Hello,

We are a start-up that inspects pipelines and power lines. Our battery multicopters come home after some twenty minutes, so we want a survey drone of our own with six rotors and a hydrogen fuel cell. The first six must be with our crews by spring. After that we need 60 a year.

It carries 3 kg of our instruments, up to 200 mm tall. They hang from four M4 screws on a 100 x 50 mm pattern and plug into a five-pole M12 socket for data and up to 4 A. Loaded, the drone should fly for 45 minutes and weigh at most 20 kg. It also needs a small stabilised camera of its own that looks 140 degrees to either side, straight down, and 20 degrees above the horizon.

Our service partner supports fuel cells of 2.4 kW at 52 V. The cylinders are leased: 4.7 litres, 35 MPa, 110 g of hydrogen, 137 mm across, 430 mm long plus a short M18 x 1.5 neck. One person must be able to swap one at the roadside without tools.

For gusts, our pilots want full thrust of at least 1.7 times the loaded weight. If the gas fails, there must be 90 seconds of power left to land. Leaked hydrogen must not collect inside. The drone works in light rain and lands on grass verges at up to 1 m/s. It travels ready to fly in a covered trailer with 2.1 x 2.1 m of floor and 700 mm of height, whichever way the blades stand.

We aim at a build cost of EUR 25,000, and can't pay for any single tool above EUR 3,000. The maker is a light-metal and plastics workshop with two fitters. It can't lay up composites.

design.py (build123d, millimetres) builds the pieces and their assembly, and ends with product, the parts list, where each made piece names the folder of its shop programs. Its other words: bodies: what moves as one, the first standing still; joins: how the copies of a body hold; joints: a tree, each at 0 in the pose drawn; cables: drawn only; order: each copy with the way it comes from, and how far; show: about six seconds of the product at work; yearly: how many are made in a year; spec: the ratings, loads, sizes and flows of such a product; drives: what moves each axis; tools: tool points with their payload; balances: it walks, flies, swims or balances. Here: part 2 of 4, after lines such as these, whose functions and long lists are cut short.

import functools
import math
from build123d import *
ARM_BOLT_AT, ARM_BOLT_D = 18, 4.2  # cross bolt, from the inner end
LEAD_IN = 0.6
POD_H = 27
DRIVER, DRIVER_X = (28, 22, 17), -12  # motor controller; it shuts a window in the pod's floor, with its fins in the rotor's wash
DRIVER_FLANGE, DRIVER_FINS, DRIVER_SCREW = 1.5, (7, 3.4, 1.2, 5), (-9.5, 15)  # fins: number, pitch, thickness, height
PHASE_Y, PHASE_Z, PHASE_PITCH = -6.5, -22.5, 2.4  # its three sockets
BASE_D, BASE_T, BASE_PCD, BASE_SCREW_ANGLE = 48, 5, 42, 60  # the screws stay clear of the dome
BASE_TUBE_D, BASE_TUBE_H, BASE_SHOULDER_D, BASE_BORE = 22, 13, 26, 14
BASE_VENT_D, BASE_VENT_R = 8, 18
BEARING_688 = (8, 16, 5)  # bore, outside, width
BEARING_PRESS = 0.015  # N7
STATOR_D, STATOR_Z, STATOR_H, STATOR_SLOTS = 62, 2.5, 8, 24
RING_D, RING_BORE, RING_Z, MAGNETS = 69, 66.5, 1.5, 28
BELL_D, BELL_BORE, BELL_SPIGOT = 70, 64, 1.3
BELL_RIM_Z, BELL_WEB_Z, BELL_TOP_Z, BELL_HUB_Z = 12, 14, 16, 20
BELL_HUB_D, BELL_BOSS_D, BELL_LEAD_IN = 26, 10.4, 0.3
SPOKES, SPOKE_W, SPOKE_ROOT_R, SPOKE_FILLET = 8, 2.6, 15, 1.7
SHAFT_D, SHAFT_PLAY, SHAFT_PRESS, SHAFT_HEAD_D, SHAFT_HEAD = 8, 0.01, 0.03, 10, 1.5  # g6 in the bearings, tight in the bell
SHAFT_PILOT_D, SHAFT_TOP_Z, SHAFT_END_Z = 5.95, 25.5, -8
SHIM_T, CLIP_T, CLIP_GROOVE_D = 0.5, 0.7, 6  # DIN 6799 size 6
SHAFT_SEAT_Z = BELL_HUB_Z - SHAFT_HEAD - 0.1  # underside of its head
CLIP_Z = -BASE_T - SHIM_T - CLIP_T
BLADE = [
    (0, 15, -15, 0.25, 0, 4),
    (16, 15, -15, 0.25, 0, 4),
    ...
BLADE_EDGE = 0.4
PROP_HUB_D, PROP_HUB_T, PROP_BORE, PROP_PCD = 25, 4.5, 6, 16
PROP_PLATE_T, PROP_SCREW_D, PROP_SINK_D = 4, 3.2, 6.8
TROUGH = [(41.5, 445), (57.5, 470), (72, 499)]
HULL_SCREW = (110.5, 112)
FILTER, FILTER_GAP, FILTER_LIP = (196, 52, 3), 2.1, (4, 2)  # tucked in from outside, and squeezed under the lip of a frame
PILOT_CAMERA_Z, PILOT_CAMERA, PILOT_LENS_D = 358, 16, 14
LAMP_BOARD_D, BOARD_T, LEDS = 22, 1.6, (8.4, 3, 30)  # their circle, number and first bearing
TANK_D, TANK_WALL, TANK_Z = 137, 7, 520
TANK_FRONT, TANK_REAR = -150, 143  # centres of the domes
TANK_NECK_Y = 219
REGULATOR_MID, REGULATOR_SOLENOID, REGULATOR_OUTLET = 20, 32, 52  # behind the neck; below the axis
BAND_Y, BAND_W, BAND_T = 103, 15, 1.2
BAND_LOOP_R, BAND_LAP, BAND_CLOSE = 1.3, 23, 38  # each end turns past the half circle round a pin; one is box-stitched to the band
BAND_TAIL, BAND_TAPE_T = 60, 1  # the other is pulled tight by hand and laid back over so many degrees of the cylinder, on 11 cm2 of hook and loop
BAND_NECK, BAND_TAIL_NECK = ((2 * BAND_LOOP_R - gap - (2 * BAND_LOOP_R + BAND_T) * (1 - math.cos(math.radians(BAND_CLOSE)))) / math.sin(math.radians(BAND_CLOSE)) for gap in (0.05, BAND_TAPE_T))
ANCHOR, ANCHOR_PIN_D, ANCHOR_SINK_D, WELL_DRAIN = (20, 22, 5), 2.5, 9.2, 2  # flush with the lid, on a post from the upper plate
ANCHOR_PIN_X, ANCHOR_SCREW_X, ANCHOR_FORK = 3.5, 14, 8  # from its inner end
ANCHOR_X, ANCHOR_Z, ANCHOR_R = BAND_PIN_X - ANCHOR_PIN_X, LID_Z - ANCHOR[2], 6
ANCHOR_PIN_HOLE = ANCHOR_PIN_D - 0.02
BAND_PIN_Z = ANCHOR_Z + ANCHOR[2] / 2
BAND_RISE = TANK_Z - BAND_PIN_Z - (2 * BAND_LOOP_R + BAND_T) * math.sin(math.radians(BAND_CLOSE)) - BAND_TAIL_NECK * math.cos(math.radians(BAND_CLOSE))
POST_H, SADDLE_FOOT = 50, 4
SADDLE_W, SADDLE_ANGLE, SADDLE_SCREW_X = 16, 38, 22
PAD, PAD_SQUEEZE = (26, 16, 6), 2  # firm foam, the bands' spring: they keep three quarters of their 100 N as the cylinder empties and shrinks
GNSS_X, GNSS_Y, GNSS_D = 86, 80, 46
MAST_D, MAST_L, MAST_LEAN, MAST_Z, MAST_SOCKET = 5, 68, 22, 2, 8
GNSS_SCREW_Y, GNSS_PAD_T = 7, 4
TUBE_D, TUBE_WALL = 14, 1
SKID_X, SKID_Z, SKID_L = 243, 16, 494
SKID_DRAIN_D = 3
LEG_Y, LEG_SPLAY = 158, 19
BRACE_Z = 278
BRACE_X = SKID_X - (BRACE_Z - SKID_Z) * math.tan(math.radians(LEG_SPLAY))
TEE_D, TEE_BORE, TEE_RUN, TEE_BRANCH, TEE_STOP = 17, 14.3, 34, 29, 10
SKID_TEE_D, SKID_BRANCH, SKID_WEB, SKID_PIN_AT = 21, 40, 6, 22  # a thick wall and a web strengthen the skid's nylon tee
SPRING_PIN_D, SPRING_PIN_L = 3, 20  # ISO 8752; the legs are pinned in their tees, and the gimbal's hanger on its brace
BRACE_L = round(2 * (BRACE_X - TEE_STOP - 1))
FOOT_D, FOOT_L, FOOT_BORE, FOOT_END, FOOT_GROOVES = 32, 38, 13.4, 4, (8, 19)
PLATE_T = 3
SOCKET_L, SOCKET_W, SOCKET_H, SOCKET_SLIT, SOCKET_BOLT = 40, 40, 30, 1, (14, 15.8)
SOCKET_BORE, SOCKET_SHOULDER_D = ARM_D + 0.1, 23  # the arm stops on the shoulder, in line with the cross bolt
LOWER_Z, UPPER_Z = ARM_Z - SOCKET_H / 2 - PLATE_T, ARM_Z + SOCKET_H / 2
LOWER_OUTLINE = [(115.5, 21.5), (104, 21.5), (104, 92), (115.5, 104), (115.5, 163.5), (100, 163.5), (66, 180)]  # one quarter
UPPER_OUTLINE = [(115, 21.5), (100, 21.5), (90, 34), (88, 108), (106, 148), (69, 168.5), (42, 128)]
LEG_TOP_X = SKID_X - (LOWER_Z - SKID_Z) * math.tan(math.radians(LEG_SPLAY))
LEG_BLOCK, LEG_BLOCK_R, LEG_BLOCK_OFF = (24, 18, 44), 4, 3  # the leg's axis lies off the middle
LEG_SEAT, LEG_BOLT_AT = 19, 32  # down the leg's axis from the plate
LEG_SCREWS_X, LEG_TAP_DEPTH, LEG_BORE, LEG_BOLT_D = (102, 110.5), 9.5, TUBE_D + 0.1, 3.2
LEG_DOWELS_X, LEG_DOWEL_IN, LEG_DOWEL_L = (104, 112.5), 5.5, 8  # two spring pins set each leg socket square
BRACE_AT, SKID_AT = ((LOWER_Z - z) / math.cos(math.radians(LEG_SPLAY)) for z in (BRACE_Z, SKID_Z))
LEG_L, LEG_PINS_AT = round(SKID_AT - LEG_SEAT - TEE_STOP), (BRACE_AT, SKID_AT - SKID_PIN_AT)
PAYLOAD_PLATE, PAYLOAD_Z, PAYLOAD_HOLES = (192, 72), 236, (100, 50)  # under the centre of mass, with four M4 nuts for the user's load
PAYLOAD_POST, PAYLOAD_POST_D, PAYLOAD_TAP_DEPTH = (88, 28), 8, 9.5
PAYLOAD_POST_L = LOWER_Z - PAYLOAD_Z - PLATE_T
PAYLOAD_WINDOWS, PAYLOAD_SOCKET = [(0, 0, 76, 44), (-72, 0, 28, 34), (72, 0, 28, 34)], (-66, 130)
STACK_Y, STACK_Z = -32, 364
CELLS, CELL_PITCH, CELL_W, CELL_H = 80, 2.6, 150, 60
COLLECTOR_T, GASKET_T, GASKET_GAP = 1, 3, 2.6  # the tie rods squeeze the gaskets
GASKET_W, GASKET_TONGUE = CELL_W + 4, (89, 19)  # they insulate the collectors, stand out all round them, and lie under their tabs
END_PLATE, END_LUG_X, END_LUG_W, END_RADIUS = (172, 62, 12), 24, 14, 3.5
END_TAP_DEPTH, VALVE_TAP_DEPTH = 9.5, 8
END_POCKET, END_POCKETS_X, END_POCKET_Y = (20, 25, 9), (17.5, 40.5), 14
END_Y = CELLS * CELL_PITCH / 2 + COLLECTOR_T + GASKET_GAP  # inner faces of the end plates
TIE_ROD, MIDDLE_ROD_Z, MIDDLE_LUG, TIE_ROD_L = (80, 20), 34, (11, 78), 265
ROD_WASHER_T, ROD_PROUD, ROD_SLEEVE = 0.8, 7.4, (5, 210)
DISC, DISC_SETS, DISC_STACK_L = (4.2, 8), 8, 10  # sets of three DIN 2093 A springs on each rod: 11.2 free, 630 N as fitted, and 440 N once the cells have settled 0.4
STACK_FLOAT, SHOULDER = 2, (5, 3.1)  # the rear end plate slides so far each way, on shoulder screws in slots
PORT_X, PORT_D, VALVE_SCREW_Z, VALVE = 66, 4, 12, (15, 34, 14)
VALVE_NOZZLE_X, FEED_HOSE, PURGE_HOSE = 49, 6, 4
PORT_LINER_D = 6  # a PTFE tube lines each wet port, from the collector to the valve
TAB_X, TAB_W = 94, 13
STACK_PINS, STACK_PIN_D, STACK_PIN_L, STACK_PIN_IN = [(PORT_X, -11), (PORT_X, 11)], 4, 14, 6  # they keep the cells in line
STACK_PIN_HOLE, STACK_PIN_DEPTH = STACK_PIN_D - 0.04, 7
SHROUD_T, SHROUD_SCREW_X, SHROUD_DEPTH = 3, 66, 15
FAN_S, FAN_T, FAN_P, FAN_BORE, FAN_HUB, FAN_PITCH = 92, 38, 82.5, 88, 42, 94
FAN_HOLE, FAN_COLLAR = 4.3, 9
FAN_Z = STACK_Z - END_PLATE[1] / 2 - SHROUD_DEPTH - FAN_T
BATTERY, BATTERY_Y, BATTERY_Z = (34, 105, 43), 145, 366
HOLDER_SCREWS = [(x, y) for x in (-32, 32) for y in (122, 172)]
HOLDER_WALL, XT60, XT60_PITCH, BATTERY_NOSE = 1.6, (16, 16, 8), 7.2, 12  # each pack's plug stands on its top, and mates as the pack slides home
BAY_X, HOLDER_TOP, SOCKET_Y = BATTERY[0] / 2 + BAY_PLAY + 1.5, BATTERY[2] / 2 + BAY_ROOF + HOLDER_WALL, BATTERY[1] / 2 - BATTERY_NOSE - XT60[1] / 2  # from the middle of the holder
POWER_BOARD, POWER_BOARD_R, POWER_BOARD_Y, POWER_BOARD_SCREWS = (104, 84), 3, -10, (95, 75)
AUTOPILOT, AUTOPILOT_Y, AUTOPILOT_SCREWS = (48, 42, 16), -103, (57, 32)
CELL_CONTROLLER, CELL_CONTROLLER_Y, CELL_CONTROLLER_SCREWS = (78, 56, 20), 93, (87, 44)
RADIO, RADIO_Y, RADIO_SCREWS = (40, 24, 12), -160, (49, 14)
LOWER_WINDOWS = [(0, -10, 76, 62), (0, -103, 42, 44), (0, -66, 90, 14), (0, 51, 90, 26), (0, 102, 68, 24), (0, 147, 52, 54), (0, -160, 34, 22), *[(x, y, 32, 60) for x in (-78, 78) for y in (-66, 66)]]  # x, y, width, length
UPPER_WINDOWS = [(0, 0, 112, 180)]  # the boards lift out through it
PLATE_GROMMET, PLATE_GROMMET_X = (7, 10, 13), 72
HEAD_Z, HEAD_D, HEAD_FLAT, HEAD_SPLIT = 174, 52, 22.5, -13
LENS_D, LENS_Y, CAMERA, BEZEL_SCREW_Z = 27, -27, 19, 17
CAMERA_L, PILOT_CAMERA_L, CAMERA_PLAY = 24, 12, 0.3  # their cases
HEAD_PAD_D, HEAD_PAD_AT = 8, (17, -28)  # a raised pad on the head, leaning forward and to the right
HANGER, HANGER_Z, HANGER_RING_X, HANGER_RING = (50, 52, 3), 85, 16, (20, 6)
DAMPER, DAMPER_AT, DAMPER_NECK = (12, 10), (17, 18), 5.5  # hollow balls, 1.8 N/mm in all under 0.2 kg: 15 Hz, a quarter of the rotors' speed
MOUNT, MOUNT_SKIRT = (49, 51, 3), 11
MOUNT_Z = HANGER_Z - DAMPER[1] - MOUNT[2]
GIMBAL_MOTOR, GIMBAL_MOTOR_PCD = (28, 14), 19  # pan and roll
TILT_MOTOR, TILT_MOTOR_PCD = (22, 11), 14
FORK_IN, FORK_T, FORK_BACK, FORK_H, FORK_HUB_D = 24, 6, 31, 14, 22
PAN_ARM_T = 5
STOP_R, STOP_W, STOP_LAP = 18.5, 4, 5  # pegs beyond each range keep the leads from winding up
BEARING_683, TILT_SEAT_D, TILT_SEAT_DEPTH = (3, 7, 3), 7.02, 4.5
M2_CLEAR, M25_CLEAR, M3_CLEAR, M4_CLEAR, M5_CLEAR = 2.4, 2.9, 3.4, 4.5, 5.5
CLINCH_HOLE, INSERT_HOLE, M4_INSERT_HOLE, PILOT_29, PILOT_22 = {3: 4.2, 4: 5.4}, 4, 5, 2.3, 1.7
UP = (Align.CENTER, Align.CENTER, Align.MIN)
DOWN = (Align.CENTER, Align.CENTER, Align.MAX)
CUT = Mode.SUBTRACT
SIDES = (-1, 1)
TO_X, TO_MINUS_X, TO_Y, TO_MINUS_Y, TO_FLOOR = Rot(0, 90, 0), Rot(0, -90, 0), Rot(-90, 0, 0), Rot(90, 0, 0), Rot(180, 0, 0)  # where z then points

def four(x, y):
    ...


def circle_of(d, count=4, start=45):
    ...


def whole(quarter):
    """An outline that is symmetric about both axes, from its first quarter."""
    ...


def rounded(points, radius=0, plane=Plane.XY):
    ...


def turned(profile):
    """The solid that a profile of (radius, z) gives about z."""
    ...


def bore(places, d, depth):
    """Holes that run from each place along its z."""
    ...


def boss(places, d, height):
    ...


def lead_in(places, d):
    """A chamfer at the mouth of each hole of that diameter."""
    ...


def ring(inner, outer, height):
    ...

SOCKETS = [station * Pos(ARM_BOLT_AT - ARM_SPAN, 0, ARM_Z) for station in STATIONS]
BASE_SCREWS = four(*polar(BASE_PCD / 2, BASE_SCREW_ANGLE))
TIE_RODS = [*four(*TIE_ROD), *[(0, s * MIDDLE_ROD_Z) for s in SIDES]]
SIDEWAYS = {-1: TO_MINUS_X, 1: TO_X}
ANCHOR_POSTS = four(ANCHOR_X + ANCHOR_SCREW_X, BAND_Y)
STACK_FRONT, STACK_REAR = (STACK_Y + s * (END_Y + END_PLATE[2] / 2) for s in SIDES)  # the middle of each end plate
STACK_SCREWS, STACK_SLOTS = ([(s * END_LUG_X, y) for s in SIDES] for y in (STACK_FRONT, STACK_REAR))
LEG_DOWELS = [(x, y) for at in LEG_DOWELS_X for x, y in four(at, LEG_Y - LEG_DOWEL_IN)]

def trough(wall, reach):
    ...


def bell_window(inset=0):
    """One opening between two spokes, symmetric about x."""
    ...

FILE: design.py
def bell_profile():
    """From the bore on top, out over the rim and back underneath."""
    hole, seat, rim, spigot = SHAFT_D / 2, SHAFT_HEAD_D / 2 + 0.1, BELL_D / 2, RING_BORE / 2 - 0.03
    return [(hole + BELL_LEAD_IN, SHAFT_SEAT_Z), (seat, SHAFT_SEAT_Z), (seat, BELL_HUB_Z), (BELL_HUB_D / 2, BELL_HUB_Z), (BELL_HUB_D / 2, BELL_TOP_Z),
            (rim - 0.8, BELL_TOP_Z), (rim, BELL_TOP_Z - 0.8), (rim, BELL_RIM_Z), (spigot, BELL_RIM_Z), (spigot, BELL_RIM_Z - BELL_SPIGOT), (BELL_BORE / 2, BELL_RIM_Z - BELL_SPIGOT),
            (BELL_BORE / 2, BELL_WEB_Z), (BELL_BOSS_D / 2, BELL_WEB_Z), (BELL_BOSS_D / 2, BASE_TUBE_H), (hole, BASE_TUBE_H), (hole, SHAFT_SEAT_Z - BELL_LEAD_IN)]


def make_motor_bell():
    with BuildPart() as bell:
        add(turned(bell_profile()))
        for k in range(SPOKES):
            extrude(Pos(0, 0, BELL_WEB_Z) * Rot(0, 0, 360 * (k + 0.5) / SPOKES) * bell_window(), BELL_TOP_Z - BELL_WEB_Z, dir=(0, 0, 1), mode=CUT)
        bore([Pos(x, y, BELL_WEB_Z) for x, y in circle_of(PROP_PCD)], 3, 6)
    return bell.part


def make_magnet_ring():
    with BuildPart() as can:
        with Locations((0, 0, RING_Z)):
            add(ring(RING_BORE, RING_D, BELL_RIM_Z - RING_Z))
        with Locations((0, 0, STATOR_Z)):
            with PolarLocations(STATOR_D / 2 + 0.4, MAGNETS):
                Box(2.1, 5.8, STATOR_H, align=(Align.MIN, Align.CENTER, Align.MIN))
    return can.part


def make_stator_core():
    with BuildPart() as core:
        with BuildSketch(Plane.XY.offset(STATOR_Z)):
            Circle(STATOR_D / 2)
            Circle(STATOR_D / 2 - 1, mode=CUT)
            with PolarLocations(STATOR_D / 2, STATOR_SLOTS, 180 / STATOR_SLOTS):
                Rectangle(4, 1.5, mode=CUT)
            with PolarLocations(25.7, STATOR_SLOTS):
                Rectangle(9.6, 2.4)
            Circle(22)
            Circle(BASE_TUBE_D / 2 + 0.02, mode=CUT)
            with PolarLocations(17, 4):
                Circle(3, mode=CUT)
        extrude(amount=STATOR_H)
    return core.part


def make_winding():
    with BuildPart() as coil:
        with BuildSketch(Plane((22.3, 0, STATOR_Z + STATOR_H / 2), (0, 1, 0), (1, 0, 0))):
            RectangleRounded(5.6, STATOR_H + 4.2, 2.2)
            Rectangle(2.4, STATOR_H, mode=CUT)
        extrude(amount=7.4)
    with BuildPart() as winding:
        with PolarLocations(0, STATOR_SLOTS):
            add(coil.part)
        with Locations((0, 0, 0.6)):
            add(ring(42, 46, 1.6))  # star point and phase links
    return winding.part


def blade_stations(hand):
    """From tip to tip: x, both edges across, height of the chord line at y = 0, its slope, thickness, side of the leading edge."""
    blade = []
    for r, y1, y0, z, pitch, t in BLADE:
        slope = hand * math.tan(math.radians(pitch))
        blade.append((r, y0, y1, z - slope * (y0 + y1) / 2, slope, t, hand))
    return [*[(-x, -y1, -y0, z, -slope, t, -lead) for x, y0, y1, z, slope, t, lead in reversed(blade[1:])], *blade]


def propeller(hand):
    """Both blades and the hub: flat beneath, arched above, thickest toward the leading edge."""
    with BuildPart() as part:
        for x, y0, y1, z, slope, t, lead in blade_stations(hand):
            skew = 0.16 * lead * min(abs(x) / 64, 1)
            arch = [(0, 0), (0.12, 0.55 - skew), (0.3, 0.9 - 0.6 * skew), (0.5, 0.99), (0.7, 0.9 + 0.6 * skew), (0.88, 0.55 + skew), (1, 0)]
            top = [(y := y0 + (y1 - y0) * u, z + slope * y + BLADE_EDGE + (t - BLADE_EDGE) * h) for u, h in arch]
            with BuildSketch(Plane.YZ.offset(x)):
                with BuildLine():
                    add(Edge.make_spline([Vector(*p) for p in top], parameters=[u for u, _ in arch]))
                    Polyline(top[-1], (y1, z + slope * y1), (y0, z + slope * y0), top[0])
                make_face()
        loft()
        Cylinder(PROP_HUB_D / 2, PROP_HUB_T, align=UP)
        bore([Pos(x, y) for x, y in circle_of(PROP_PCD)], PROP_SCREW_D, PROP_HUB_T)
        bore([Pos()], PROP_BORE, PROP_HUB_T)
    return part.part


def make_propeller_ccw():
    return propeller(1)


def make_propeller_cw():
    # Three rotors must turn the other way, so that the torques cancel: they keep the outline and get the opposite pitch
    return propeller(-1)


def make_propeller_plate():
    r = PROP_HUB_D / 2
    with BuildPart() as plate:
        add(turned([(PROP_BORE / 2, 0), (r, 0), (r, PROP_PLATE_T - 0.5), (r - 0.5, PROP_PLATE_T), (PROP_BORE / 2, PROP_PLATE_T)]))
        with Locations(*[(x, y, PROP_PLATE_T) for x, y in circle_of(PROP_PCD)]):
            CounterSinkHole(PROP_SCREW_D / 2, PROP_SINK_D / 2, counter_sink_angle=90)
    return plate.part


# ---------------------------------------------------------------- cylinder

def make_cylinder():
    """The axis is z, which runs aft; the neck is M18 x 1.5."""
    with BuildPart() as tank:
        for wall, mode in ((0, Mode.ADD), (TANK_WALL, CUT)):
            with BuildSketch(Plane.XZ):
                with Locations((0, (TANK_FRONT + TANK_REAR) / 2)):
                    SlotCenterToCenter(TANK_REAR - TANK_FRONT, TANK_D - 2 * wall, rotation=90)
                split(bisect_by=Plane.YZ)
            revolve(axis=Axis.Z, mode=mode)
        neck = [Pos(0, 0, TANK_NECK_Y) * TO_FLOOR]
        boss(neck, 30, 24)
        bore(neck, 18, 25)
        bore(neck, 23.2, 1.6)
    return tank.part


def make_band():
    """Webbing over the cylinder, whose axis is y: a sewn eye at +x, and at -x the tail that the crew pulls tight."""
    r, loop = (TANK_D + BAND_T) / 2, BAND_LOOP_R + BAND_T / 2
    with BuildPart() as band:
        for s, slant, lap in ((1, BAND_NECK, BAND_LAP), (-1, BAND_TAIL_NECK, BAND_RISE)):
            with BuildLine(Plane.XZ) as path:
                over = JernArc((0, r), (s, 0), r, -90 * s)
                down = PolarLine(over @ 1, TANK_Z - BAND_PIN_Z, -90)
                eye = JernArc(down @ 1, down % 1, loop, (180 + BAND_CLOSE) * s)
                neck = PolarLine(eye @ 1, slant, 90 + BAND_CLOSE * s)
                back = JernArc(neck @ 1, neck % 1, loop, -BAND_CLOSE * s)
                rise = PolarLine(back @ 1, lap, 90)
                if s < 0:
                    JernArc(rise @ 1, rise % 1, r + BAND_T + BAND_TAPE_T, -BAND_TAIL)
            with BuildSketch(Plane((0, 0, r), (0, 1, 0), (1, 0, 0))):
                Rectangle(BAND_W, BAND_T)
            sweep(path=path.line)
    return band.part


def make_band_tape():
    """Hook and loop, closed, between the band and its tail."""
    with BuildPart() as tape:
        with BuildSketch():
            with Locations((-TANK_D / 2 - BAND_T - BAND_TAPE_T / 2, 0)):
                Rectangle(BAND_TAPE_T, BAND_W)
        revolve(axis=Axis.Y, revolution_arc=BAND_TAIL)
    return tape.part


def anchor_outline():
    length, width, _ = ANCHOR
    gap = BAND_W / 2 + 0.5
    with BuildSketch() as outline:
        Polygon((0, -width / 2), (length, -width / 2), (length, width / 2), (0, width / 2), (0, gap), (ANCHOR_FORK, gap), (ANCHOR_FORK, -gap), (0, -gap), align=None)
        fillet(outline.vertices().group_by(Axis.X)[-1], ANCHOR_R)
        fillet([v for v in outline.vertices() if abs(v.X - ANCHOR_FORK) < 0.01], 1.6)
    return outline.sketch


def make_band_anchor():
    with BuildPart() as anchor:
        extrude(anchor_outline(), ANCHOR[2], dir=(0, 0, 1))
        with Locations((ANCHOR_SCREW_X, 0, ANCHOR[2])):
            CounterSinkHole(M4_CLEAR / 2, ANCHOR_SINK_D / 2, counter_sink_angle=90)
        bore([Pos(ANCHOR_PIN_X, -ANCHOR[1] / 2, ANCHOR[2] / 2) * TO_Y], ANCHOR_PIN_HOLE, ANCHOR[1])
    return anchor.part


# ---------------------------------------------------------------- antennas

def make_mast_foot():
    socket = [Pos(0, 0, MAST_Z) * Rot(0, MAST_LEAN, 0)]
    with BuildPart() as foot:
        with BuildSketch():
            SlotOverall(2 * GNSS_SCREW_Y + 8.4, 9.4, rotation=90)
        extrude(amount=6)
        fillet(foot.edges().group_by(Axis.Z)[-1], 1.5)
        boss(socket, 9, MAST_SOCKET + 2)
        bore(socket, MAST_D + 0.3, MAST_SOCKET + 2)
        bore([Pos(0, s * GNSS_SCREW_Y) for s in SIDES], INSERT_HOLE, 5)
    return foot.part


def make_mast():
    with BuildPart() as mast:
        Cylinder(MAST_D / 2, MAST_L, align=UP)
    return mast.part


def make_antenna_seat():
    """The mast ends at its origin."""
    socket = [Rot(0, 180 + MAST_LEAN, 0)]
    with BuildPart() as seat:
        with Locations((0, 0, -1)):
            Cone(5, 11, 4, align=UP)
        boss(socket, 8.2, MAST_SOCKET)
        bore(socket, MAST_D + 0.3, MAST_SOCKET)
    return seat.part


def make_gnss_antenna():
    r = GNSS_D / 2
    with BuildPart() as antenna:
        with BuildSketch(Plane.XZ):
            with BuildLine():
                Polyline((0, 11), (0, 0), (r - 5, 0), (r, 3), (r, 4.5))
                Spline((r, 4.5), (r - 7, 9), (0, 11), tangents=((0, 1), (-1, 0)))
            make_face()
        revolve(axis=Axis.Z)
    return antenna.part


def make_rod_antenna():
    """It hangs from z = 0 on an SMA bulkhead, 1/4-36."""
    return turned([(0, 6), (3.175, 6), (3.175, 0), (6, 0), (6, -9), (4.6, -11), (4.2, -98), (2, -103), (1.8, -171), (1, -172), (0, -172)])


# ---------------------------------------------------------------- landing gear

def leg_bar(play, above):
    width, depth, length = LEG_BLOCK
    with BuildPart() as bar:
        with BuildSketch(Plane.XY.offset(above)):
            RectangleRounded(width + 2 * play, depth + 2 * play, LEG_BLOCK_R + play)
        extrude(amount=-length - above - 60 * bool(play))
        if play:
            extrude(bar.faces().sort_by(Axis.Z)[-1], 6)
    return bar.part


def on_leg_socket(xs, ys=(0,)):
    """Places on the mitred top of the leg socket, pointing out of it."""
    return [Rot(0, LEG_SPLAY, 0) * Pos(x - LEG_TOP_X, y, 0) for x in xs for y in ys]


LEG_SCREW_PLACES, LEG_DOWEL_PLACES = on_leg_socket(LEG_SCREWS_X), on_leg_socket(LEG_DOWELS_X, (-LEG_DOWEL_IN, LEG_DOWEL_IN))  # it suits either end of the hull
LEG_DOWEL_DEPTH = LEG_DOWEL_L - PLATE_T + 1


def make_leg_socket():
    """The leg's axis is z, and meets the lower plate at the origin."""
    with BuildPart() as socket:
        with Locations((-LEG_BLOCK_OFF, 0, 0)):
            add(leg_bar(0, 10))
        split(bisect_by=Plane(Rot(0, LEG_SPLAY, 0)), keep=Keep.BOTTOM)
        bore([Pos(0, 0, -LEG_SEAT) * TO_FLOOR], LEG_BORE, LEG_BLOCK[2])
        lead_in([Pos(0, 0, -LEG_BLOCK[2])], LEG_BORE)
        bore([place * TO_FLOOR for place in LEG_SCREW_PLACES], 4, LEG_TAP_DEPTH)
        bore([place * TO_FLOOR for place in LEG_DOWEL_PLACES], SPRING_PIN_D, LEG_DOWEL_DEPTH)
        bore([Pos(0, -LEG_BLOCK[1] / 2, -LEG_BOLT_AT) * TO_Y], LEG_BOLT_D, LEG_BLOCK[1])
    return socket.part


def tube(length):
    return ring(TUBE_D - 2 * TUBE_WALL, TUBE_D, length)


def make_leg():
    with BuildPart() as leg:
        add(tube(LEG_L))
        bore([Pos(0, -TUBE_D, LEG_BOLT_AT - LEG_SEAT) * TO_Y], LEG_BOLT_D, 2 * TUBE_D)
        bore([Pos(0, -TUBE_D, down - LEG_SEAT) * TO_Y for down in LEG_PINS_AT], SPRING_PIN_D, 2 * TUBE_D)
    return leg.part


def make_brace():
    with BuildPart() as brace:
        add(tube(BRACE_L))
        bore([Pos(0, -TUBE_D, BRACE_L / 2 + s * HANGER_RING_X) * TO_Y for s in SIDES], SPRING_PIN_D, 2 * TUBE_D)
    return brace.part


def make_skid():
    with BuildPart() as skid:
        add(tube(SKID_L))
        bore([Pos(0, -TUBE_D, SKID_L / 2) * TO_Y], SKID_DRAIN_D, 2 * TUBE_D)
    return skid.part


def tee(d, branch, length, stop, stiffener, pin):
    """A sleeve along z with a blind branch, and a hole for the leg's pin."""
    with BuildPart() as fitting:
        Cylinder(d / 2, TEE_RUN)
        chamfer(fitting.edges().filter_by(GeomType.CIRCLE), 0.5)
        boss([branch], d - 0.2, length)
        add(stiffener)
        bore([branch * Pos(0, 0, stop)], TEE_BORE, length)
        bore([Pos(0, 0, -TEE_RUN / 2)], TEE_BORE, TEE_RUN)
        lead_in([end * Pos(0, 0, -reach - LEAD_IN / 3) for end, reach in ((Pos(), TEE_RUN / 2), (TO_FLOOR, TEE_RUN / 2), (branch * TO_FLOOR, length))], TEE_BORE)
        bore([pin * Pos(0, 0, -TEE_RUN / 2)], SPRING_PIN_D, TEE_RUN)
    return fitting.part


def make_brace_tee():
    with BuildPart() as hub:
        boss([TO_Y * Pos(0, 0, -SPRING_PIN_L / 2)], 7, SPRING_PIN_L)
    return tee(TEE_D, Rot(0, LEG_SPLAY - 90, 0), TEE_BRANCH, BRACE_X - BRACE_L / 2, hub.part, TO_Y)


def make_skid_tee():
    root, tip = TEE_RUN / 2 - 1, SKID_TEE_D / 2 - 0.8
    with BuildPart() as web:
        extrude(rounded([(0, -root), (TEE_STOP, -root), (SKID_BRANCH, -tip), (SKID_BRANCH, tip), (TEE_STOP, root), (0, root)], plane=Plane.XZ), SKID_WEB / 2, both=True)
    return tee(SKID_TEE_D, TO_X, SKID_BRANCH, SKID_AT - LEG_SEAT - LEG_L, web.part, Pos(SKID_PIN_AT, 0, 0))


def make_foot():
    """The skid goes in at z = 0."""
    r = FOOT_D / 2
    grooves = [point for z in FOOT_GROOVES for point in ((r, z - 1.5), (r - 1.5, z - 0.5), (r - 1.5, z + 0.5), (r, z + 1.5))]
    return turned([(FOOT_BORE / 2 + 0.8, 0), (r - 2, 0), (r, 2), *grooves, (r, FOOT_L - 1.5), (r - 1.5, FOOT_L), (0, FOOT_L), (0, FOOT_L - FOOT_END), (FOOT_BORE / 2, FOOT_L - FOOT_END), (FOOT_BORE / 2, 1.5)])


# ---------------------------------------------------------------- gimbal, all about the centre of the head

PAN_ARM_Z = MOUNT_Z - GIMBAL_MOTOR[1]  # its top
PAN_ARM_Y = FORK_BACK + FORK_T + GIMBAL_MOTOR[1]  # its front
PAN_LEAD_Z = 36
HANGER_AXIS = BRACE_Z - HEAD_Z
PINCH_Z = HANGER_AXIS - 11
HANGER_PINS = [Pos(s * HANGER_RING_X, -SPRING_PIN_L / 2, HANGER_AXIS) * TO_Y for s in SIDES]
STOP_L = (GIMBAL_MOTOR[1] + STOP_LAP) / 2


def pegs(*places, length=STOP_L):
    with Locations(*places):
        Box(STOP_W, STOP_W, length, align=UP)


def make_gimbal_hanger():
    width, length, t = HANGER
    d, thick = HANGER_RING
    with BuildPart() as hanger:
        with BuildSketch(Plane.XY.offset(HANGER_Z)):
            RectangleRounded(width, length, 5)
        extrude(amount=t)
        with BuildSketch(*[Plane.YZ.offset(s * HANGER_RING_X) for s in SIDES]):
            with Locations((0, HANGER_AXIS)):
                Circle(d / 2)
                Rectangle(d - 2, HANGER_AXIS - HANGER_Z - t, align=(Align.CENTER, Align.MAX))
                Circle(TUBE_D / 2, mode=CUT)
            Polygon((-3, HANGER_AXIS), (-3, HANGER_Z + t + 1), (-d, HANGER_Z + t + 1), (-d, HANGER_Z + t), (-2, HANGER_Z + t), (-2, HANGER_AXIS), align=None, mode=CUT)  # slit
        extrude(amount=thick / 2, both=True)
        with Locations(*[Pos(s * HANGER_RING_X, 0, HANGER_AXIS) * side * Pos(0, 0, thick / 2) for s in SIDES for side in SIDEWAYS.values()]):
            Cone(TUBE_D / 2 - 0.5, TUBE_D / 2 + 0.5, 1, align=DOWN, mode=CUT)  # lead-in
        pinch = [Pos(s * HANGER_RING_X, -d / 2, PINCH_Z) * TO_Y for s in SIDES]
        bore(pinch, PILOT_29, d)
        bore(pinch, 3.1, d / 2 - 2.5)
        bore(HANGER_PINS, SPRING_PIN_D, SPRING_PIN_L)
        with Locations(*[(s * 9, -28.5, HANGER_Z + t) for s in SIDES]):
            Box(3.5, 3, 26, align=DOWN)  # guard ribs
        with Locations((0, -27, HANGER_Z)):
            Box(24, 4, t, align=UP)
        bore([Pos(x, y, HANGER_Z) for x, y in four(*DAMPER_AT)], DAMPER_NECK, t)
        bore([Pos(0, 0, HANGER_Z)], 9, t)
    return hanger.part


def make_gimbal_mount():
    with BuildPart() as mount:
        with BuildSketch(Plane.XY.offset(MOUNT_Z)):
            RectangleRounded(MOUNT[0], MOUNT[1], 5.5)
        extrude(amount=MOUNT[2])
        with BuildSketch(Plane.XY.offset(MOUNT_Z)):
            RectangleRounded(MOUNT[0], MOUNT[1], 5.5)
            RectangleRounded(MOUNT[0] - 3, MOUNT[1] - 3, 4, mode=CUT)
        extrude(amount=-MOUNT_SKIRT)
        pegs(Pos(0, -STOP_R, MOUNT_Z) * TO_FLOOR)
        bore([Pos(x, y, MOUNT_Z) for x, y in four(*DAMPER_AT)], DAMPER_NECK, MOUNT[2])
        bore([Pos(x, y, MOUNT_Z) for x, y in circle_of(GIMBAL_MOTOR_PCD)], M25_CLEAR, MOUNT[2])
        bore([Pos(0, 0, MOUNT_Z)], 7, MOUNT[2])
    return mount.part


def make_pan_arm():
    t, r = PAN_ARM_T, GIMBAL_MOTOR[0] / 2
    with BuildPart() as arm:
        with BuildSketch(Plane.YZ) as side:
            Polygon((-r, PAN_ARM_Z), (-r, PAN_ARM_Z - t), (PAN_ARM_Y, PAN_ARM_Z - t), (PAN_ARM_Y, -r), (PAN_ARM_Y + t, -r), (PAN_ARM_Y + t, PAN_ARM_Z), align=None)
            fillet([v for v in side.vertices() if v.X > r and v.Y > r], 14)
        extrude(amount=r, both=True)
        fillet(arm.edges().filter_by(Axis.Z).group_by(Axis.Y)[0], r - 0.5)
        fillet(arm.edges().filter_by(Axis.Y).group_by(Axis.Z)[0], r - 0.5)
        for seat in (Pos(0, 0, PAN_ARM_Z - t), Pos(0, PAN_ARM_Y + t, 0) * TO_MINUS_Y):
            bore([seat], 7, t)
            bore([seat * Pos(x, y) for x, y in circle_of(GIMBAL_MOTOR_PCD)], M25_CLEAR, t)
        bore([Pos(0, PAN_ARM_Y, PAN_LEAD_Z) * TO_Y], 5, t)
        pegs(Pos(0, STOP_R, PAN_ARM_Z), Pos(0, PAN_ARM_Y, STOP_R) * TO_MINUS_Y)
    return arm.part


def make_roll_fork():
    out, back = FORK_IN + FORK_T, FORK_BACK + FORK_T
    with BuildPart() as fork:
        with BuildSketch() as top:
            Polygon((-out, 0), (-FORK_IN, 0), (-FORK_IN, FORK_BACK), (FORK_IN, FORK_BACK), (FORK_IN, 0), (out, 0), (out, back), (-out, back), align=None)
            fillet([v for v in top.vertices() if v.Y > FORK_BACK + 1], 12)
            fillet([v for v in top.vertices() if abs(v.Y - FORK_BACK) < 0.01], 6)
        extrude(amount=FORK_H / 2, both=True)
        boss([Pos(s * FORK_IN, 0, 0) * SIDEWAYS[s] for s in SIDES], FORK_HUB_D, FORK_T)
        seat = Pos(0, FORK_BACK, 0) * TO_Y
        boss([seat], GIMBAL_MOTOR[0], FORK_T)
        pegs(*[seat * Pos(s * STOP_R, 0) for s in SIDES], length=FORK_T + STOP_L)
        pegs(seat * Pos(-7, 0) * TO_FLOOR, length=FORK_BACK + LENS_Y)  # meets the lens barrel
        bore([seat], 7, FORK_T)
        bore([seat * Pos(x, y) for x, y in circle_of(GIMBAL_MOTOR_PCD)], M25_CLEAR, FORK_T)
        bore([seat * Pos(x, y) for x, y in circle_of(GIMBAL_MOTOR_PCD)], 5.2, 1)
        seat = Pos(out, 0, 0) * TO_MINUS_X
        bore([seat], 5, FORK_T)
        bore([seat * Pos(x, y) for x, y in circle_of(TILT_MOTOR_PCD)], M2_CLEAR, FORK_T)
        bore([seat * Pos(x, y) for x, y in circle_of(TILT_MOTOR_PCD)], 4.2, FORK_T - 1.2)
        seat = Pos(-out, 0, 0) * TO_X
        bore([seat], TILT_SEAT_D, TILT_SEAT_DEPTH)
        bore([seat], 5.5, FORK_T)
    return fork.part

def make_camera_head():
    web = FORK_IN - TILT_MOTOR[1]
    seat = Pos(web, 0, 0) * TO_MINUS_X
    front = Pos(0, HEAD_SPLIT, 0) * TO_Y
    with BuildPart() as head:
        Sphere(HEAD_D / 2, rotation=(0, 90, 0))
        with Locations(front):
            Box(2 * HEAD_FLAT, HEAD_D + 2, HEAD_D, align=UP, mode=Mode.INTERSECT)
            Box(CAMERA + 0.4, CAMERA + 0.4, CAMERA_L + CAMERA_PLAY, align=UP, mode=CUT)
        pad = Rot(HEAD_PAD_AT[0], 0, 0) * Rot(0, HEAD_PAD_AT[1], 0) * Pos(0, 0, HEAD_D / 2 + 0.4) * TO_FLOOR
        boss([pad], HEAD_PAD_D, 2)
        bore([pad * Pos(x, y) for x, y in circle_of(HEAD_PAD_D / 2, 3, 90)], 1.6, 0.8)
        bore([front], 15, 33)
        # seat of the tilt motor, the driver's way to its screws, and the pivot pin
        bore([Pos(web, 0, 0) * TO_X], TILT_MOTOR[0] + 1, HEAD_FLAT)
        bore([seat], 5, 5)
        screws = [seat * Pos(x, y) for x, y in circle_of(TILT_MOTOR_PCD)]
        bore(screws, M2_CLEAR, 5)
        bore([screw * Pos(0, 0, 1.2) for screw in screws], 4.2, HEAD_D)
        bore([Pos(-HEAD_FLAT, 0, 0) * TO_X], BEARING_683[0] + 0.25, 6.5)
        bore([front * Pos(0, s * BEZEL_SCREW_Z) for s in SIDES], PILOT_22, 9)
    return head.part


def make_camera_bezel():
    back = Pos(0, HEAD_SPLIT, 0) * TO_MINUS_Y
    with BuildPart() as bezel:
        Sphere(HEAD_D / 2, rotation=(0, 90, 0))
        with Locations(back):
            Box(2 * HEAD_FLAT, HEAD_D + 2, HEAD_D, align=UP, mode=Mode.INTERSECT)
        boss([back], LENS_D, HEAD_SPLIT - LENS_Y)
        chamfer(bezel.edges().filter_by(GeomType.CIRCLE).sort_by(Axis.Y)[0], 1)
        bore([back], 16.4, HEAD_D)
        bore([Pos(0, LENS_Y, 0) * TO_Y], 21, 2)
        screws = [back * Pos(0, s * BEZEL_SCREW_Z) for s in SIDES]
        bore(screws, M2_CLEAR, 5)
        bore([screw * Pos(0, 0, 1.5) for screw in screws], 4.6, 15)
    return bezel.part


def make_gimbal_motor_stator(size=GIMBAL_MOTOR, pcd=GIMBAL_MOTOR_PCD, thread=2.5, base=5.5):
    """Its mounting face is z = 0; the encoder and driver lie in the base."""
    d, h = size
    with BuildPart() as stator:
        add(turned([(2.5, 0), (d / 2, 0), (d / 2, base), (d / 2 - 2.5, base), (d / 2 - 2.5, h - 3.8), (4.03, h - 3.8), (4.03, 0.8), (2.5, 0.8)]))
        bore([Pos(x, y) for x, y in circle_of(pcd)], thread, base)
    return stator.part


def make_gimbal_motor_rotor(size=GIMBAL_MOTOR, pcd=GIMBAL_MOTOR_PCD, thread=2.5, base=5.5):
    d, h = size
    with BuildPart() as rotor:
        add(turned([(2.5, 0.85), (4, 0.85), (4, h - 3.6), (d / 2 - 2.2, h - 3.6), (d / 2 - 2.2, base + 0.3), (d / 2, base + 0.3), (d / 2, h), (2.5, h)]))
        bore([Pos(x, y, h) * TO_FLOOR for x, y in circle_of(pcd)], thread, 3.4)
    return rotor.part


def make_tilt_motor_stator():
    return make_gimbal_motor_stator(TILT_MOTOR, TILT_MOTOR_PCD, 2, 3.4)


def make_tilt_motor_rotor():
    return make_gimbal_motor_rotor(TILT_MOTOR, TILT_MOTOR_PCD, 2, 3.4)


def make_damper():
    """It stands on the lower plate; its necks are pulled through both, and the pin inside holds the gimbal if the ball tears."""
    (d, h), neck, t = DAMPER, DAMPER_NECK / 2, MOUNT[2]
    flange, lip, wall = neck + 1.25, 1.5, 0.8
    with BuildPart() as damper:
        with BuildSketch(Plane.XZ):
            with BuildLine():
                ThreePointArc((flange, 0), (d / 2, h / 2), (flange, h))
                Polyline((flange, h), (neck, h), (neck, h + t), (flange, h + t), (flange, h + t + lip), (0, h + t + lip), (0, -t - 5), (flange - 0.5, -t - 5), (flange - 0.5, -t - 4),
                         (wall, -t - 4), (wall, h + t), (neck - 1, h + t), (neck - 1, h - wall), (flange - 0.4, h - wall))
                ThreePointArc((flange - 0.4, h - wall), (d / 2 - wall, h / 2), (flange - 0.4, wall))
                Polyline((flange - 0.4, wall), (neck - 1, wall), (neck - 1, -t - lip), (flange, -t - lip), (flange, -t), (neck, -t), (neck, 0), (flange, 0))
            make_face()
        revolve(axis=Axis.Z)
    return damper.part


def camera(width, body, lens_d, lens):
    """A square case from z = 0, with its lens barrel on top."""
    with BuildPart() as unit:
        Box(width, width, body, align=UP)
        boss([Pos(0, 0, body)], lens_d, lens)
        with Locations((0, 0, body + lens)):
            Cone(lens_d / 4, lens_d / 2 - 1.2, 1.2, align=DOWN, mode=CUT)
    return unit.part


def make_survey_camera():
    return camera(CAMERA, CAMERA_L, 16, 11.5)


def make_pilot_camera():
    return camera(PILOT_CAMERA, PILOT_CAMERA_L, PILOT_LENS_D, 7.7)


def make_camera_window():
    with BuildPart() as window:
        Cylinder(10.4, 1, align=UP)
    return window.part


# ---------------------------------------------------------------- motor, inside

def base_profile():
    """Outside from the top down, then the bore from the bottom up."""
    seat, width = (BEARING_688[1] - BEARING_PRESS) / 2, BEARING_688[2]
    tube, flange = BASE_TUBE_D / 2, BASE_D / 2
    return [(seat + 0.3, BASE_TUBE_H), (tube - 0.5, BASE_TUBE_H), (tube, BASE_TUBE_H - 0.5), (tube, STATOR_Z), (BASE_SHOULDER_D / 2, STATOR_Z), (BASE_SHOULDER_D / 2, 0),
            (flange, 0), (flange, 0.5 - BASE_T), (flange - 0.5, -BASE_T), (seat + 0.3, -BASE_T), (seat, 0.3 - BASE_T), (seat, width - BASE_T), (BASE_BORE / 2, width - BASE_T),
            (BASE_BORE / 2, BASE_TUBE_H - width), (seat, BASE_TUBE_H - width), (seat, BASE_TUBE_H - 0.3)]


def make_motor_base():
    with BuildPart() as base:
        add(turned(base_profile()))
        bore([Pos(x, y, -BASE_T) for x, y in BASE_SCREWS], 3, BASE_T)
        bore([Pos(x, y, -BASE_T) for x, y in circle_of(2 * BASE_VENT_R, start=0)], BASE_VENT_D, BASE_T)
    return base.part


def shaft_profile(groove=True, stock=0):
    """From the clip's end up to the propeller's pilot; stock is left for grinding."""
    r, press, pilot, head = (SHAFT_D - SHAFT_PLAY) / 2 + stock, (SHAFT_D + SHAFT_PRESS) / 2 + stock, SHAFT_PILOT_D / 2, SHAFT_HEAD_D / 2
    low, high = CLIP_Z, CLIP_Z + CLIP_T + 0.1
    notch = [(r, low), (CLIP_GROOVE_D / 2, low), (CLIP_GROOVE_D / 2, high), (r, high)] * groove
    return [(r - 0.4, SHAFT_END_Z), (r, SHAFT_END_Z + 0.4), *notch, (r, BASE_TUBE_H), (press, BASE_TUBE_H + 0.5), (press, SHAFT_SEAT_Z), (head, SHAFT_SEAT_Z),
            (head, SHAFT_SEAT_Z + SHAFT_HEAD), (pilot, SHAFT_SEAT_Z + SHAFT_HEAD), (pilot, SHAFT_TOP_Z - 0.5), (pilot - 0.5, SHAFT_TOP_Z)]


def make_motor_shaft():
    return turned([(0, SHAFT_END_Z), *shaft_profile(), (0, SHAFT_TOP_Z)])


def make_motor_controller():
    """Its flange lies under the pod, at z = 0."""
    (length, width, _), (count, pitch, t, height), (x, y) = DRIVER, DRIVER_FINS, DRIVER_SCREW
    with BuildPart() as unit:
        Box(*DRIVER, align=UP)
        with BuildSketch():
            RectangleRounded(length + 3, width + 3, 2)
            with Locations((x, 0)):
                SlotCenterToCenter(2 * y, 7, rotation=90)
        extrude(amount=-DRIVER_FLANGE)
        with Locations((0, 0, -DRIVER_FLANGE)):
            with GridLocations(0, pitch, 1, count):
                Box(length, t, height, align=DOWN)
        bore([Pos(x, s * y, -DRIVER_FLANGE) for s in SIDES], M2_CLEAR, DRIVER_FLANGE)
        with Locations((length / 2, PHASE_Y, POD_H + PHASE_Z)):
            Box(3, 3 * PHASE_PITCH + 0.6, 4, mode=CUT)  # socket of the phases
    return unit.part


def make_lamp_board():
    with BuildPart() as board:
        Cylinder(LAMP_BOARD_D / 2, BOARD_T, align=UP)
    return board.part


def make_triple_lens():
    with BuildPart() as lens:
        Cylinder(LAMP_BOARD_D / 2, 2.6, align=UP)
        bore([Pos()], LAMP_BOARD_D - 1.6, 1.6)
        boss([Pos(x, y, 2.6) for x, y in circle_of(*LEDS)], 4, 1.8)
    return lens.part


# ---------------------------------------------------------------- frame

SOCKET_BOLTS = [socket * Pos(x, y, 0) for socket in SOCKETS for x, y in four(*SOCKET_BOLT)]
LEG_SCREWS = [(x, y) for at in LEG_SCREWS_X for x, y in four(at, LEG_Y)]
SHELVES = [(POWER_BOARD_Y, POWER_BOARD_SCREWS), (AUTOPILOT_Y, AUTOPILOT_SCREWS), (CELL_CONTROLLER_Y, CELL_CONTROLLER_SCREWS), (RADIO_Y, RADIO_SCREWS)]
STANDOFFS = [(x, at + y) for at, (across, along) in SHELVES for x, y in four(across / 2, along / 2)]
SCREW_WAYS = [(x, y) for x, y in STANDOFFS if UPPER_WINDOWS[0][3] / 2 < abs(y) < UPPER_OUTLINE[-1][1]]  # board screws that lie under the upper plate


def seen_from_above(places):
    return [(place.position.X, place.position.Y) for place in places]


def centre_plate(quarter, windows, holes, slots=()):
    with BuildPart() as plate:
        with BuildSketch():
            add(rounded(whole(quarter), 4))
            for x, y, width, length in windows:
                with Locations((x, y)):
                    RectangleRounded(width, length, 6, mode=CUT)
            for d, points in holes:
                with Locations(*points):
                    Circle(d / 2, mode=CUT)
            for point in slots:
                with Locations(point):
                    SlotCenterToCenter(2 * STACK_FLOAT, SHOULDER[0] + 0.3, rotation=90, mode=CUT)
        extrude(amount=PLATE_T)
    return plate.part


LOWER_REAMED = [(CLINCH_HOLE[3], seen_from_above(SOCKET_BOLTS) + STANDOFFS), (CLINCH_HOLE[4], seen_from_above(SOCKETS))]
UPPER_REAMED = [(CLINCH_HOLE[3], four(SADDLE_SCREW_X, BAND_Y))]
PAYLOAD_NUTS = four(PAYLOAD_HOLES[0] / 2, PAYLOAD_HOLES[1] / 2)


def make_lower_plate():
    return centre_plate(LOWER_OUTLINE, LOWER_WINDOWS, [*LOWER_REAMED, (M4_CLEAR, LEG_SCREWS + STACK_SCREWS + four(*PAYLOAD_POST)), (3.8, four(*HULL_SCREW) + HOLDER_SCREWS), (SPRING_PIN_D, LEG_DOWELS)], STACK_SLOTS)


def make_upper_plate():
    return centre_plate(UPPER_OUTLINE, UPPER_WINDOWS, [*UPPER_REAMED, (3.6, seen_from_above(SOCKET_BOLTS)), (M4_CLEAR, seen_from_above(SOCKETS) + ANCHOR_POSTS), (PLATE_GROMMET[1], four(PLATE_GROMMET_X, GNSS_Y)), (7, SCREW_WAYS)])


def make_payload_plate():
    return centre_plate([(PAYLOAD_PLATE[0] / 2, PAYLOAD_PLATE[1] / 2)], PAYLOAD_WINDOWS, [(CLINCH_HOLE[4], PAYLOAD_NUTS), (M4_CLEAR, four(*PAYLOAD_POST))])


def make_payload_post():
    with BuildPart() as post:
        Cylinder(PAYLOAD_POST_D / 2, PAYLOAD_POST_L, align=UP)
        bore([Pos(), Pos(0, 0, PAYLOAD_POST_L) * TO_FLOOR], 4, PAYLOAD_TAP_DEPTH)
    return post.part


def make_arm_socket():
    """The arm lies along x; the two bolts on the slit's side draw it shut."""
    with BuildPart() as socket:
        Box(SOCKET_L, SOCKET_W, SOCKET_H)
        bore([Pos(-SOCKET_L / 2, 0, 0) * TO_X], SOCKET_SHOULDER_D, SOCKET_L)
        bore([Pos(-ARM_BOLT_AT, 0, 0) * TO_X], SOCKET_BORE, SOCKET_L)
        chamfer(socket.edges().filter_by(GeomType.CIRCLE).sort_by(Axis.X)[-1], 0.5)
        Box(SOCKET_L, SOCKET_W / 2, SOCKET_SLIT, align=(Align.CENTER, Align.MIN, Align.CENTER), mode=CUT)
        bore([Pos(x, y, -SOCKET_H / 2) for x, y in four(*SOCKET_BOLT)], M3_CLEAR, SOCKET_H)
        bore([Pos(0, 0, -SOCKET_H / 2)], ARM_BOLT_D, SOCKET_H)
    return socket.part


def make_anchor_post():
    with BuildPart() as post:
        with BuildSketch():
            RegularPolygon(3.5, 6, major_radius=False)
        extrude(amount=POST_H)
        bore([Pos(), Pos(0, 0, POST_H) * TO_FLOOR], 4, 12)
    return post.part


PAD_SEATS = [Pos(0, 0, TANK_Z) * Rot(0, s * SADDLE_ANGLE, 0) * Pos(0, 0, PAD_SQUEEZE - PAD[2] - TANK_D / 2) for s in SIDES]


def make_saddle():
    floor = TROUGH[0][1]
    with BuildPart() as saddle:
        with Locations((0, 0, floor)):
            Box(TANK_D, SADDLE_W, 28, align=UP)
        add(trough(0, SADDLE_W), mode=Mode.INTERSECT)
        with Locations(*PAD_SEATS):
            Box(70, 2 * SADDLE_W, 40, align=UP, mode=CUT)
        with Locations((0, 0, floor + SADDLE_FOOT)):
            Box(2 * SADDLE_SCREW_X + 8, 2 * SADDLE_W, 30, align=UP, mode=CUT)
        with Locations((0, 0, floor)):
            Box(2 * SADDLE_SCREW_X + 8, SADDLE_W, SADDLE_FOOT, align=UP)
        bore([Pos(s * SADDLE_SCREW_X, 0, floor) for s in SIDES], M3_CLEAR, SADDLE_FOOT)
    return saddle.part


def flat(size, radius):
    with BuildPart() as sheet:
        with BuildSketch():
            RectangleRounded(size[0], size[1], radius)
        extrude(amount=size[2])
    return sheet.part


def make_saddle_pad():
    return flat(PAD, 2)


def make_air_filter():
    return flat(FILTER, 4)


# ---------------------------------------------------------------- fuel cell and gas

def make_cell_pack():
    """Graphite plates with their membranes, along y: air passes upright, hydrogen across between two manifolds."""
    length = CELLS * CELL_PITCH
    with BuildPart() as pack:
        Box(CELL_W, length, CELL_H)
        with GridLocations(0, CELL_PITCH, 1, CELLS):
            Box(2 * PORT_X - 12, 1, CELL_H, mode=CUT)
        with GridLocations(0, CELL_PITCH * (CELLS - 2), 1, 2):
            Box(2 * PORT_X, 0.8, PORT_D - 1, mode=CUT)
        bore([Rot(0, 0, turn) * Pos(-PORT_X, -length / 2, 0) * TO_Y for turn in (0, 180)], PORT_D, length - 1)
        bore([Rot(0, 0, turn) * Pos(x, -length / 2, z) * TO_Y for turn in (0, 180) for x, z in STACK_PINS], STACK_PIN_D + 0.1, 5)
    return pack.part


def make_collector():
    with BuildPart() as collector:
        with BuildSketch() as outline:
            Rectangle(CELL_W, CELL_H)
            SlotCenterPoint((TAB_X / 2, 0), (TAB_X, 0), TAB_W)
            fillet([v for v in outline.vertices() if abs(abs(v.X) - CELL_W / 2) < 0.01], 2)
            with Locations((-PORT_X, 0)):
                Circle(PORT_D / 2, mode=CUT)
            with Locations(*STACK_PINS):
                Circle(STACK_PIN_D / 2 + 0.1, mode=CUT)
            with Locations((TAB_X, 0)):
                Circle(M4_CLEAR / 2, mode=CUT)
        extrude(amount=COLLECTOR_T)
    return collector.part


def make_stack_gasket():
    reach, width = GASKET_TONGUE
    with BuildPart() as gasket:
        with BuildSketch() as outline:
            Rectangle(GASKET_W, END_PLATE[1])
            Rectangle(reach, width, align=(Align.MIN, Align.CENTER))
            fillet(outline.vertices(), 2)
        extrude(amount=GASKET_T)
        bore([Pos(-PORT_X, 0)], PORT_LINER_D, GASKET_T)
        bore([Pos(x, y) for x, y in STACK_PINS], STACK_PIN_D + 0.2, GASKET_T)
    return gasket.part


def make_disc_springs():
    """Nested sets, turned in alternate directions, as fitted."""
    inner, outer = (d / 2 for d in DISC)
    gaps = [point for k in range(1, DISC_SETS, 2) for z in [k * DISC_STACK_L / DISC_SETS] for point in ((outer, z - 0.1), (inner + 0.4, z), (outer, z + 0.1))]
    return turned([(inner, 0), (outer, 0), *gaps, (outer, DISC_STACK_L), (inner, DISC_STACK_L)])


def end_plate_outline(radius=END_RADIUS):
    with BuildSketch() as outline:
        Rectangle(*END_PLATE[:2])
        with Locations(*[(s * END_LUG_X, 0) for s in SIDES]):
            Rectangle(END_LUG_W, LOWER_Z - STACK_Z, align=(Align.CENTER, Align.MIN))
        Rectangle(*MIDDLE_LUG)
        if radius:
            fillet(outline.vertices(), radius)
    return outline.sketch


END_POCKET_CENTRES = sorted(point for x in END_POCKETS_X for point in four(x, END_POCKET_Y))


def make_end_plate():
    """The cells bear on z = 0, and y is up."""
    _, height, t = END_PLATE
    with BuildPart() as plate:
        extrude(end_plate_outline(), t, dir=(0, 0, 1))
        with BuildSketch(Plane.XY.offset(t)):
            with Locations(*END_POCKET_CENTRES):
                RectangleRounded(END_POCKET[0], END_POCKET[1], END_RADIUS)
        extrude(amount=-END_POCKET[2], mode=CUT)
        bore([Pos(x, y) for x, y in TIE_RODS], M4_CLEAR, t)
        bore([Pos(-PORT_X, 0)], PORT_LINER_D, t)
        bore([Pos(x, y) for x, y in STACK_PINS], STACK_PIN_HOLE, STACK_PIN_DEPTH)
        bore([Pos(-PORT_X, s * VALVE_SCREW_Z, t) * TO_FLOOR for s in SIDES], 3, VALVE_TAP_DEPTH)
        bore([Pos(s * END_LUG_X, LOWER_Z - STACK_Z, t / 2) * TO_MINUS_Y for s in SIDES], 4, END_TAP_DEPTH)
        bore([Pos(s * SHROUD_SCREW_X, -height / 2, t / 2) * TO_Y for s in SIDES], 4, END_TAP_DEPTH)
    return plate.part


def make_gas_valve(hose=FEED_HOSE):
    """It seals on the end plate with its own O-ring, round the port at its origin."""
    width, height, depth = VALVE
    reach = PORT_X - VALVE_NOZZLE_X
    with BuildPart() as valve:
        Box(width, height, depth, align=UP)
        with Locations((reach - 2, 0, 0)):
            Box(20, 17, depth, align=UP)  # coil
        boss([Pos(reach, 0, depth)], hose + 6, 7)  # push-in end
        bore([Pos(0, s * VALVE_SCREW_Z) for s in SIDES], 3.2, depth)
        bore([Pos()], PORT_D, depth - 2)
        bore([Pos(reach, 0, depth + 7) * TO_FLOOR], hose, depth - 2)
        bore([Pos(0, 0, depth - 3.8) * TO_X], 3, reach)
    return valve.part


def make_purge_valve():
    return make_gas_valve(PURGE_HOSE)


FANS = [Pos(0, STACK_Y + s * FAN_PITCH / 2, FAN_Z) for s in SIDES]
SHROUD_Z = STACK_Z - END_PLATE[1] / 2


def make_fan_shroud():
    """Its flange lies under the end plates, at z = 0."""
    length, floor = CELLS * CELL_PITCH, SHROUD_T - 0.5 - SHROUD_DEPTH
    with BuildPart() as shroud:
        with BuildSketch():
            RectangleRounded(CELL_W + 4, 2 * (END_Y + END_PLATE[2]), 4)
        extrude(amount=-SHROUD_T)
        Box(CELL_W + 4, length - STACK_FLOAT, (END_PLATE[1] - CELL_H) / 2 - 0.2, align=UP)
        for wall, bottom, mode in ((0, -SHROUD_DEPTH, Mode.ADD), (2.5, floor, CUT)):
            with BuildSketch(Plane.XY.offset(-SHROUD_T)):
                Rectangle(CELL_W - 4 - 4 * wall, length + 1 - 2 * wall)
            with BuildSketch(Plane.XY.offset(bottom)):
                Rectangle(FAN_S + 8 - wall / 2, 2 * FAN_PITCH + 6 - wall)
            loft(mode=mode)
        with Locations((0, 0, -SHROUD_T)):
            Box(CELL_W - 14, length - 4, 10, align=UP, mode=CUT)
        fans = [Pos(0, s * FAN_PITCH / 2, -SHROUD_DEPTH) for s in SIDES]
        bore(fans, FAN_BORE, SHROUD_T)
        seats = [fan * Pos(x, y) for fan in fans for x, y in four(FAN_P / 2, FAN_P / 2)]
        boss(seats, 2 * M4_INSERT_HOLE, 9.5)
        bore(seats, M4_INSERT_HOLE, 8)
        with Locations((0, 0, END_PLATE[1] / 2 - MIDDLE_ROD_Z - ROD_SLEEVE[0] / 2 - 0.3)):  # ways for the lower tie rod and its lugs
            Box(ROD_SLEEVE[0] + 0.6, 2 * END_Y, 10, align=UP, mode=CUT)
        with Locations(*[(0, s * (END_Y + END_PLATE[2] / 2)) for s in SIDES]):
            Box(MIDDLE_LUG[0] + 2 * END_RADIUS + 1, END_PLATE[2] + 2 * STACK_FLOAT, 2 * SHROUD_T, mode=CUT)
        bore([Pos(s * SHROUD_SCREW_X, STACK_FRONT - STACK_Y, -SHROUD_T) for s in SIDES], M4_CLEAR, SHROUD_T)
        with BuildSketch():
            with Locations(*[(s * SHROUD_SCREW_X, STACK_REAR - STACK_Y) for s in SIDES]):
                SlotCenterToCenter(2 * STACK_FLOAT, SHOULDER[0] + 0.3, rotation=90)
        extrude(amount=-SHROUD_T, mode=CUT)
    return shroud.part


def make_fan_frame():
    """The air leaves at z = 0."""
    with BuildPart() as frame:
        with BuildSketch(Plane.XY, Plane.XY.offset(FAN_T - 7)):
            RectangleRounded(FAN_S, FAN_S, 4)
        extrude(amount=7)
        boss([Pos()], FAN_S - 0.4, FAN_T)
        bore([Pos()], FAN_BORE, FAN_T)
        boss([Pos()], FAN_HUB, 4)
        with PolarLocations(0, 2, angular_range=180):
            Box(FAN_BORE + 1, 4, 4, align=UP)
        bore([Pos(x, y) for x, y in four(FAN_P / 2, FAN_P / 2)], FAN_HOLE, FAN_T)
    return frame.part


def make_fan_rotor():
    with BuildPart() as rotor:
        boss([Pos(0, 0, 4)], FAN_HUB, FAN_T - 6)
        with Locations((0, 0, FAN_T / 2 + 1)):
            with PolarLocations(FAN_HUB / 2 + 7, 7):
                Box(26, 30, 1.4, rotation=(50, 0, 0))
    return rotor.part


def make_regulator():
    """Its M18 x 1.5 spigot points to -z, and y is down."""
    with BuildPart() as regulator:
        boss([TO_FLOOR], 18, 18)
        boss([Pos()], 30, 6)
        with BuildSketch(Plane((0, 15, 6))):
            RectangleRounded(32, 58, 9)
        extrude(amount=28)
        boss([Pos(16, 12, REGULATOR_MID) * TO_X], 23, 11)  # gauge
        boss([Pos(-16, 12, REGULATOR_MID) * TO_MINUS_X], 8, 18)  # fill port, 8 mm quick coupling
        boss([Pos(-16, REGULATOR_SOLENOID, REGULATOR_MID) * TO_MINUS_X], 16, 16)  # shut-off solenoid and transducer
        boss([Pos(0, REGULATOR_OUTLET - 8, REGULATOR_MID) * TO_Y], 12, 8)  # outlet
        bore([Pos(0, 0, -18)], 4, 40)
        bore([Pos(0, 0, REGULATOR_MID) * TO_Y], 3.6, REGULATOR_OUTLET)
    return regulator.part


def make_gas_coupling():
    """An M12 x 1 body through its lug, with its flange on z = 0."""
    return turned([(2, -16), (6, -16), (6, 0), (7.5, 0), (7.5, 2), (5, 2.5), (5, 14), (2, 14)])


def make_stop_button():
    return turned([(0, -23), (2.75, -23), (2.75, -18), (5, -18), (5, -12), (6, -12), (6, 0), (7, 0), (7, 0.7), (6.2, 1.5), (4.5, 1.5), (4.5, 1.8), (0, 1.8)])


def make_tail_socket():
    """M16 x 1.5 through the wall; the plug screws into its M12 x 1."""
    return turned([(0, -19), (3, -19), (3, -15), (8, -15), (8, 0), (10, 0), (10, 4), (6, 4), (6, -5), (0, -5)])


def make_tail_plug():
    return turned([(0, -4), (6, -4), (6, 4), (7.5, 4), (7.5, 14), (6.5, 14), (6.5, 30), (4, 40), (0, 40)])


# ---------------------------------------------------------------- electrics

def make_battery():
    with BuildPart() as battery:
        Box(*BATTERY)
        fillet(battery.edges().filter_by(Axis.Y), 3)
        chamfer(battery.edges().group_by(Axis.Y)[0], 2)
        with Locations((0, (BATTERY[1] - BATTERY_NOSE) / 2)):
            Box(XT60[0], BATTERY_NOSE, HOLDER_TOP + XT60[2], align=UP)  # plug
    return battery.part


def make_battery_socket():
    with BuildPart() as socket:
        Box(*XT60, align=UP)
        chamfer(socket.edges().filter_by(Axis.Y).group_by(Axis.X)[-1], 2)  # its key
    return socket.part
